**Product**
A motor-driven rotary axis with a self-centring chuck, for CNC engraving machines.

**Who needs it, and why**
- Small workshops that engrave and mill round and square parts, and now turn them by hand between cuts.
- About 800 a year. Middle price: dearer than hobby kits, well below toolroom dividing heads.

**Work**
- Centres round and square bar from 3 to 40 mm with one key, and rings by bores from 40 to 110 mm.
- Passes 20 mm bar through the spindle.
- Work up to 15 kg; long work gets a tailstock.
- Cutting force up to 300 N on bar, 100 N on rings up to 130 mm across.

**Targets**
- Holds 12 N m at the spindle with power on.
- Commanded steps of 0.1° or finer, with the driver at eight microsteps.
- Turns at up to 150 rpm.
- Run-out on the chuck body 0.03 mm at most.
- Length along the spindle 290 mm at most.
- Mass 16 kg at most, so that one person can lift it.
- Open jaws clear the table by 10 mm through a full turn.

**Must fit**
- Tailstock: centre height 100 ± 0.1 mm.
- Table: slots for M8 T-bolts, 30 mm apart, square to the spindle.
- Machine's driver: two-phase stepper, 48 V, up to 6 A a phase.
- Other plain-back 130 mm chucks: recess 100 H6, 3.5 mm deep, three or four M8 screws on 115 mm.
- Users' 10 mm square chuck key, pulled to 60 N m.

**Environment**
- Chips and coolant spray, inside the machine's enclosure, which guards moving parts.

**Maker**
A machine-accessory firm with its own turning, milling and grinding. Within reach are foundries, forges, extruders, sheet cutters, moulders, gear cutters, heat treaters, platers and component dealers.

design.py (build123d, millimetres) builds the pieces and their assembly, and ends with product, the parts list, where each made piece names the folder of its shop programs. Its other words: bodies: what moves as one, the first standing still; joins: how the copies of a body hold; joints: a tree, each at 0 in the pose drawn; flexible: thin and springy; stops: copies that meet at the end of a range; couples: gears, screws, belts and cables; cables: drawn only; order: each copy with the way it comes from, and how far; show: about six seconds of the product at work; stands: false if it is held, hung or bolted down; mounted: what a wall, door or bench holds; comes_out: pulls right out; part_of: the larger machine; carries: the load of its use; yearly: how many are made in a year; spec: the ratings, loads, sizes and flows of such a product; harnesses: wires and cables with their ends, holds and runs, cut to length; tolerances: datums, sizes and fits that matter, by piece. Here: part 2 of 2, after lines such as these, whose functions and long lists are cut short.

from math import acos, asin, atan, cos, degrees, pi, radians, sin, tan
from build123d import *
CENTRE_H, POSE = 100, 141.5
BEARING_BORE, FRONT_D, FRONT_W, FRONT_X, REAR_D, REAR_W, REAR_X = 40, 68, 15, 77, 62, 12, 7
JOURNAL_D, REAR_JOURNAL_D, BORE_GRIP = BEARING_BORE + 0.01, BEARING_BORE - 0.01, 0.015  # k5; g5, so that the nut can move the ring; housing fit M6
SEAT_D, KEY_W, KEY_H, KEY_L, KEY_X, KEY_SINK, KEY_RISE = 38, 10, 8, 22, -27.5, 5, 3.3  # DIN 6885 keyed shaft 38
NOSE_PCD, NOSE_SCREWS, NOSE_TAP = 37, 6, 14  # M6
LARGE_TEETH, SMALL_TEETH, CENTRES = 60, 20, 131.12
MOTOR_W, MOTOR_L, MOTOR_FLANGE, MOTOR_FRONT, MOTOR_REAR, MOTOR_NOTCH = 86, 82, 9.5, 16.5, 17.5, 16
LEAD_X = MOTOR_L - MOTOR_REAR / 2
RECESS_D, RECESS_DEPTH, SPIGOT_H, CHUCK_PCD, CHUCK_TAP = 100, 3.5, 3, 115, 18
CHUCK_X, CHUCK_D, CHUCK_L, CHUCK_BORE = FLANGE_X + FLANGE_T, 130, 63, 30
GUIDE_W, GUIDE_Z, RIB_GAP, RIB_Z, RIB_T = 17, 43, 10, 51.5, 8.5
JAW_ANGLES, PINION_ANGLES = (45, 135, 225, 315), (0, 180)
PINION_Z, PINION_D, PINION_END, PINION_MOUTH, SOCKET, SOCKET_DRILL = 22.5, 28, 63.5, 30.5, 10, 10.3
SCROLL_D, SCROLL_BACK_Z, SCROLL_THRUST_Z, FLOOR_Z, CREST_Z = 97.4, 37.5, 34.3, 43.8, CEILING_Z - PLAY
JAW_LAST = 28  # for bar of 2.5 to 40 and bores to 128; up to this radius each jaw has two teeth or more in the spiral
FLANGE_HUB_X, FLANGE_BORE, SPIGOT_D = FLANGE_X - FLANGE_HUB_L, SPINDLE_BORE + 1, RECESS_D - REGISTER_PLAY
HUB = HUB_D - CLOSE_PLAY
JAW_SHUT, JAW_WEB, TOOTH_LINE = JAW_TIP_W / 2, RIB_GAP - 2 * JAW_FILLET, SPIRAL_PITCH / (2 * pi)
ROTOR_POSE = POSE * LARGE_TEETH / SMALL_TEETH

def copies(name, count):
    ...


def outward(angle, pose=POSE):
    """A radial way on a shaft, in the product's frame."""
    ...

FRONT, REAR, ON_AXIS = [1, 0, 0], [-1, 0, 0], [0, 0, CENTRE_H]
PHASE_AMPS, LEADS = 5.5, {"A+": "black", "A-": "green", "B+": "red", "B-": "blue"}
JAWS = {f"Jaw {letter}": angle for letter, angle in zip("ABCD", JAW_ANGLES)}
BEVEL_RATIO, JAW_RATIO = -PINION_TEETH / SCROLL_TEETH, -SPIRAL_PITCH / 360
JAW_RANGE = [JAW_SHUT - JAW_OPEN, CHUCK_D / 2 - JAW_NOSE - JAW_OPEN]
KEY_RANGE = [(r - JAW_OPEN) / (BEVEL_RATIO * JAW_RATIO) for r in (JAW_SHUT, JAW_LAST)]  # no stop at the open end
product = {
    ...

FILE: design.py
    "bodies": {
        "frame": ["Housing-1"],
        "rotor": ["Motor shaft-1", "Motor key-1", "Small pulley-1", *copies("Set screw", 2)],
        "spindle": ["Spindle-1", "Inner spacer-1", "Spindle key-1", "Large pulley-1", "Lock nut-1", "Chuck flange-1", "Chuck body-1", "Chuck cover-1",
                    "Bearing inner ring-1", "Rear bearing inner ring-1", "Set screw-3", "Set screw-4", "Oiler-1", *copies("Nose screw", NOSE_SCREWS), *copies("Chuck screw", 3),
                    *copies("Retaining pin", 2), *copies("Cover screw", 3)],
        "scroll": ["Scroll-1"], "key pinion": ["Pinion-1"], "far pinion": ["Pinion-2"],
        **{name.lower(): [f"{name}-1"] for name in JAWS},
    },
    "joins": [*[[copy, "Housing-1", "press"] for copy in ("Shaft seal-1", "Bearing outer ring-1", "Rear bearing outer ring-1")],
              ["Bearing inner ring-1", "Spindle-1", "press"], ["Oiler-1", "Chuck body-1", "press"]],
    "joints": [
        {"name": "motor", "type": "hinge", "on": "frame", "moves": "rotor", "at": [0, CENTRES, CENTRE_H], "axis": FRONT},
        {"name": "a axis", "type": "hinge", "on": "frame", "moves": "spindle", "at": ON_AXIS, "axis": FRONT},
        {"name": "key", "type": "hinge", "on": "spindle", "moves": "key pinion", "at": [CHUCK_X + PINION_Z, 0, CENTRE_H], "axis": outward(0), "range": KEY_RANGE},
        {"name": "idler", "type": "hinge", "on": "spindle", "moves": "far pinion", "at": [CHUCK_X + PINION_Z, 0, CENTRE_H], "axis": outward(180)},
        {"name": "scroll", "type": "hinge", "on": "spindle", "moves": "scroll", "at": [CHUCK_X + FLOOR_Z, 0, CENTRE_H], "axis": FRONT},
        *[{"name": name.lower(), "type": "slide", "on": "spindle", "moves": name.lower(), "at": [CHUCK_X + RIB_Z, 0, CENTRE_H], "axis": outward(angle),
           "range": JAW_RANGE, "comes_out": True} for name, angle in JAWS.items()],
    ],
    "stops": [{"joint": "key", "at": KEY_RANGE[0], "between": ["Jaw A-1", "Jaw B-1"]}],
    "couples": [
        {"follows": "a axis", "drive": "motor", "between": ["Large pulley-1", "Small pulley-1"], "belt": "Belt-1"},
        {"follows": "scroll", "drive": "key", "ratio": BEVEL_RATIO, "between": ["Scroll-1", "Pinion-1"]},
        {"follows": "idler", "drive": "scroll", "ratio": 1 / BEVEL_RATIO, "between": ["Pinion-2", "Scroll-1"]},
        *[{"follows": name.lower(), "drive": "scroll", "ratio": JAW_RATIO, "between": [f"{name}-1", "Scroll-1"]} for name in JAWS],
    ],
    "order": [
        {"group": "chuck", "steps": [
            {"put": ["Chuck body-1"]},  # hub, guides, spiral, gears and journals are greased as they go in
            {"put": ["Oiler-1"], "from": FRONT, "travel": 10},
            *[{"put": [f"{name}-1"], "from": outward(angle), "travel": 60} for name, angle in JAWS.items()],
            {"put": ["Scroll-1"], "from": REAR, "travel": 55},
            *[{"put": [copy], "from": outward(angle), "travel": 50} for copy, angle in zip(copies("Pinion", 2), PINION_ANGLES)],
            {"put": copies("Retaining pin", 2), "from": REAR, "travel": 40},
            {"put": ["Chuck cover-1"], "from": REAR, "travel": 40},
            {"put": copies("Cover screw", 3), "from": REAR, "travel": 20}]},
        {"group": "shaft", "steps": [
            {"put": ["Spindle-1"]},
            {"put": ["Bearing outer ring-1", "Bearing inner ring-1"], "from": REAR, "travel": 140}]},  # slides over the rear journal; pressed home by its inner ring
        {"group": "motor", "steps": [
            {"put": ["Motor caps-1", "Motor stator-1", "Motor shaft-1"]},
            {"put": ["Motor key-1"], "from": outward(0, ROTOR_POSE), "travel": 10},
            {"put": ["Small pulley-1"], "from": REAR, "travel": 35},
            *[{"put": [copy], "from": outward(angle, ROTOR_POSE), "travel": 15} for copy, angle in zip(copies("Set screw", 2), (0, 90))]]},  # with thread-locker
        {"put": ["Housing-1"]},
        {"put": ["Circlip-1"], "from": REAR, "travel": 25},
        {"put": ["Rear bearing outer ring-1", "Rear bearing inner ring-1"], "from": REAR, "travel": 25},  # pressed by its outer ring onto the circlip
        {"put": ["@shaft"], "from": FRONT, "travel": 150},  # pressed by the outer ring, with a tube over the nose, onto the shoulder
        {"put": ["Inner spacer-1"], "from": REAR, "travel": 55},
        {"put": ["Lock nut-1"], "from": REAR, "travel": 50},  # drawn up until the end play is gone, then 15 degrees more (about 300 N), and locked
        {"put": ["Shaft seal-1"], "from": FRONT, "travel": 35},  # with grease between its lips
        {"put": ["Motor plate-1"], "from": REAR, "travel": 50},
        {"put": copies("Plate screw", 4), "from": REAR, "travel": 25},
        {"put": ["Spindle key-1"], "from": outward(0), "travel": 10},
        {"put": ["Large pulley-1"], "from": REAR, "travel": 35},
        *[{"put": [copy], "from": outward(angle), "travel": 30} for copy, angle in (("Set screw-3", 0), ("Set screw-4", -90))],
        {"put": ["Chuck flange-1"], "from": FRONT, "travel": 15},
        {"put": copies("Nose screw", NOSE_SCREWS), "from": FRONT, "travel": 30},  # spigot and face are now ground on the running spindle
        {"put": ["@chuck"], "from": FRONT, "travel": 15},
        {"put": copies("Chuck screw", 3), "from": REAR, "travel": 30},  # each with its hole turned up, clear of the housing; then the jaws are ground
        {"put": ["@motor"], "from": FRONT, "travel": 50},
        {"put": ["Belt-1"], "from": REAR, "travel": 30},  # with the motor slid in: laid round the large pulley, then slipped onto the small one
        {"put": copies("Washer", 4), "from": REAR, "travel": 25},
        {"put": copies("Motor screw", 4), "from": REAR, "travel": 30},
        {"put": ["Belt cover-1"], "from": REAR, "travel": 50},
        {"put": copies("Belt cover screw", 2), "from": [0, 0, 1], "travel": 15},
    ],
    "harnesses": [{  # the motor's own cable, to the machine's driver
        "name": "Motor cable",
        "ends": {"motor": {"on": "Motor caps-1", "by": "lead", "at": [LEAD_X, CENTRES, CENTRE_H - MOTOR_W / 2], "out": [0, 0, -1]},
                 "driver": {"by": "open", "at": [LEAD_X, CENTRES + 130, 8], "out": [0, -1, 0]}},
        "runs": [["motor", 160, "driver"]],
        "cables": [{"kind": "4x0.75 cable", "d": 6.4, "from": "motor", "to": "driver",
                    "cores": [[net, str(k + 1), str(k + 1), colour, PHASE_AMPS] for k, (net, colour) in enumerate(LEADS.items())]}]}],
    "show": [{"move": {"key": 1080}, "seconds": 1.2}, {"move": {"key": -1440}, "seconds": 1.8},
             {"move": {"motor": 270}, "seconds": 0.8}, {"move": {"motor": 1080}, "seconds": 2.4, "steady": True}],
    "stands": False, "mounted": ["Housing-1"], "part_of": "CNC engraving machine",
    "carries": [{"on": [f"{name}-1" for name in JAWS], "newtons": 150}],
    "tolerances": {  # bands on the sizes as drawn: bearing seats M6, journals k5 and g5, the chuck's register and the scroll's hub
        "Housing": {"features": [{"at": [x, d / 2, CENTRE_H], "size": [-0.009, 0.01]}
                                 for x, d in ((FRONT_X + FRONT_W / 2, FRONT_D - BORE_GRIP), (REAR_X + REAR_W / 2, REAR_D - BORE_GRIP))]},
        "Spindle": {"features": [{"at": [0, JOURNAL_D / 2, FRONT_X + FRONT_W / 2], "size": [-0.008, 0.003]},
                                 {"at": [0, REAR_JOURNAL_D / 2, REAR_X + REAR_W / 2], "size": [-0.01, 0.001]}]},
        "Chuck flange": {"features": [{"at": [0, SPIGOT_D / 2, CHUCK_X + SPIGOT_H / 2], "size": [0, 0.01]}]},
        "Chuck body": {"features": [{"at": [0, RECESS_D / 2, RECESS_DEPTH / 2], "size": "H6"}, {"at": [0, HUB / 2, SCROLL_BACK_Z], "size": [0, 0.02]}]},
    },
    "spec": {
        "size": [263, 246, 165], "grams": 13900, "volts": 48, "watts": 28,
        "mates": [["Motor plate-1", "NEMA 34 mount"], ["Motor shaft-1", "NEMA 34 motor", [0, CENTRES, CENTRE_H], FRONT], ["Chuck flange-1", "plain chuck 130 back plate"],
                  ["Chuck body-1", "plain chuck 130"], ["Spindle-1", "keyed shaft 38", [KEY_X, 0, CENTRE_H], FRONT], ["Large pulley-1", "keyed hub 38"]],
        "work": [{"drive": "motor", "by": "motor", "out": "a axis", "travel": 120, "newtons": 6000, "rated": 2250},  # running, at half the holding torque
                 {"drive": "key", "by": "hand", "out": "jaw a", "travel": JAW_LAST - JAW_SHUT, "newtons": 6000}],  # on each jaw, at 60 N m on the key
        "loads": [{"joint": "a axis", "newton_metres": 13.5}, {"joint": "key", "newton_metres": 60},
                  {"on": "Chuck body-1", "newtons": 300, "way": [0, 1, 0], "at": [CHUCK_X + CHUCK_L, -CHUCK_D / 2, CENTRE_H]}],
    },
}
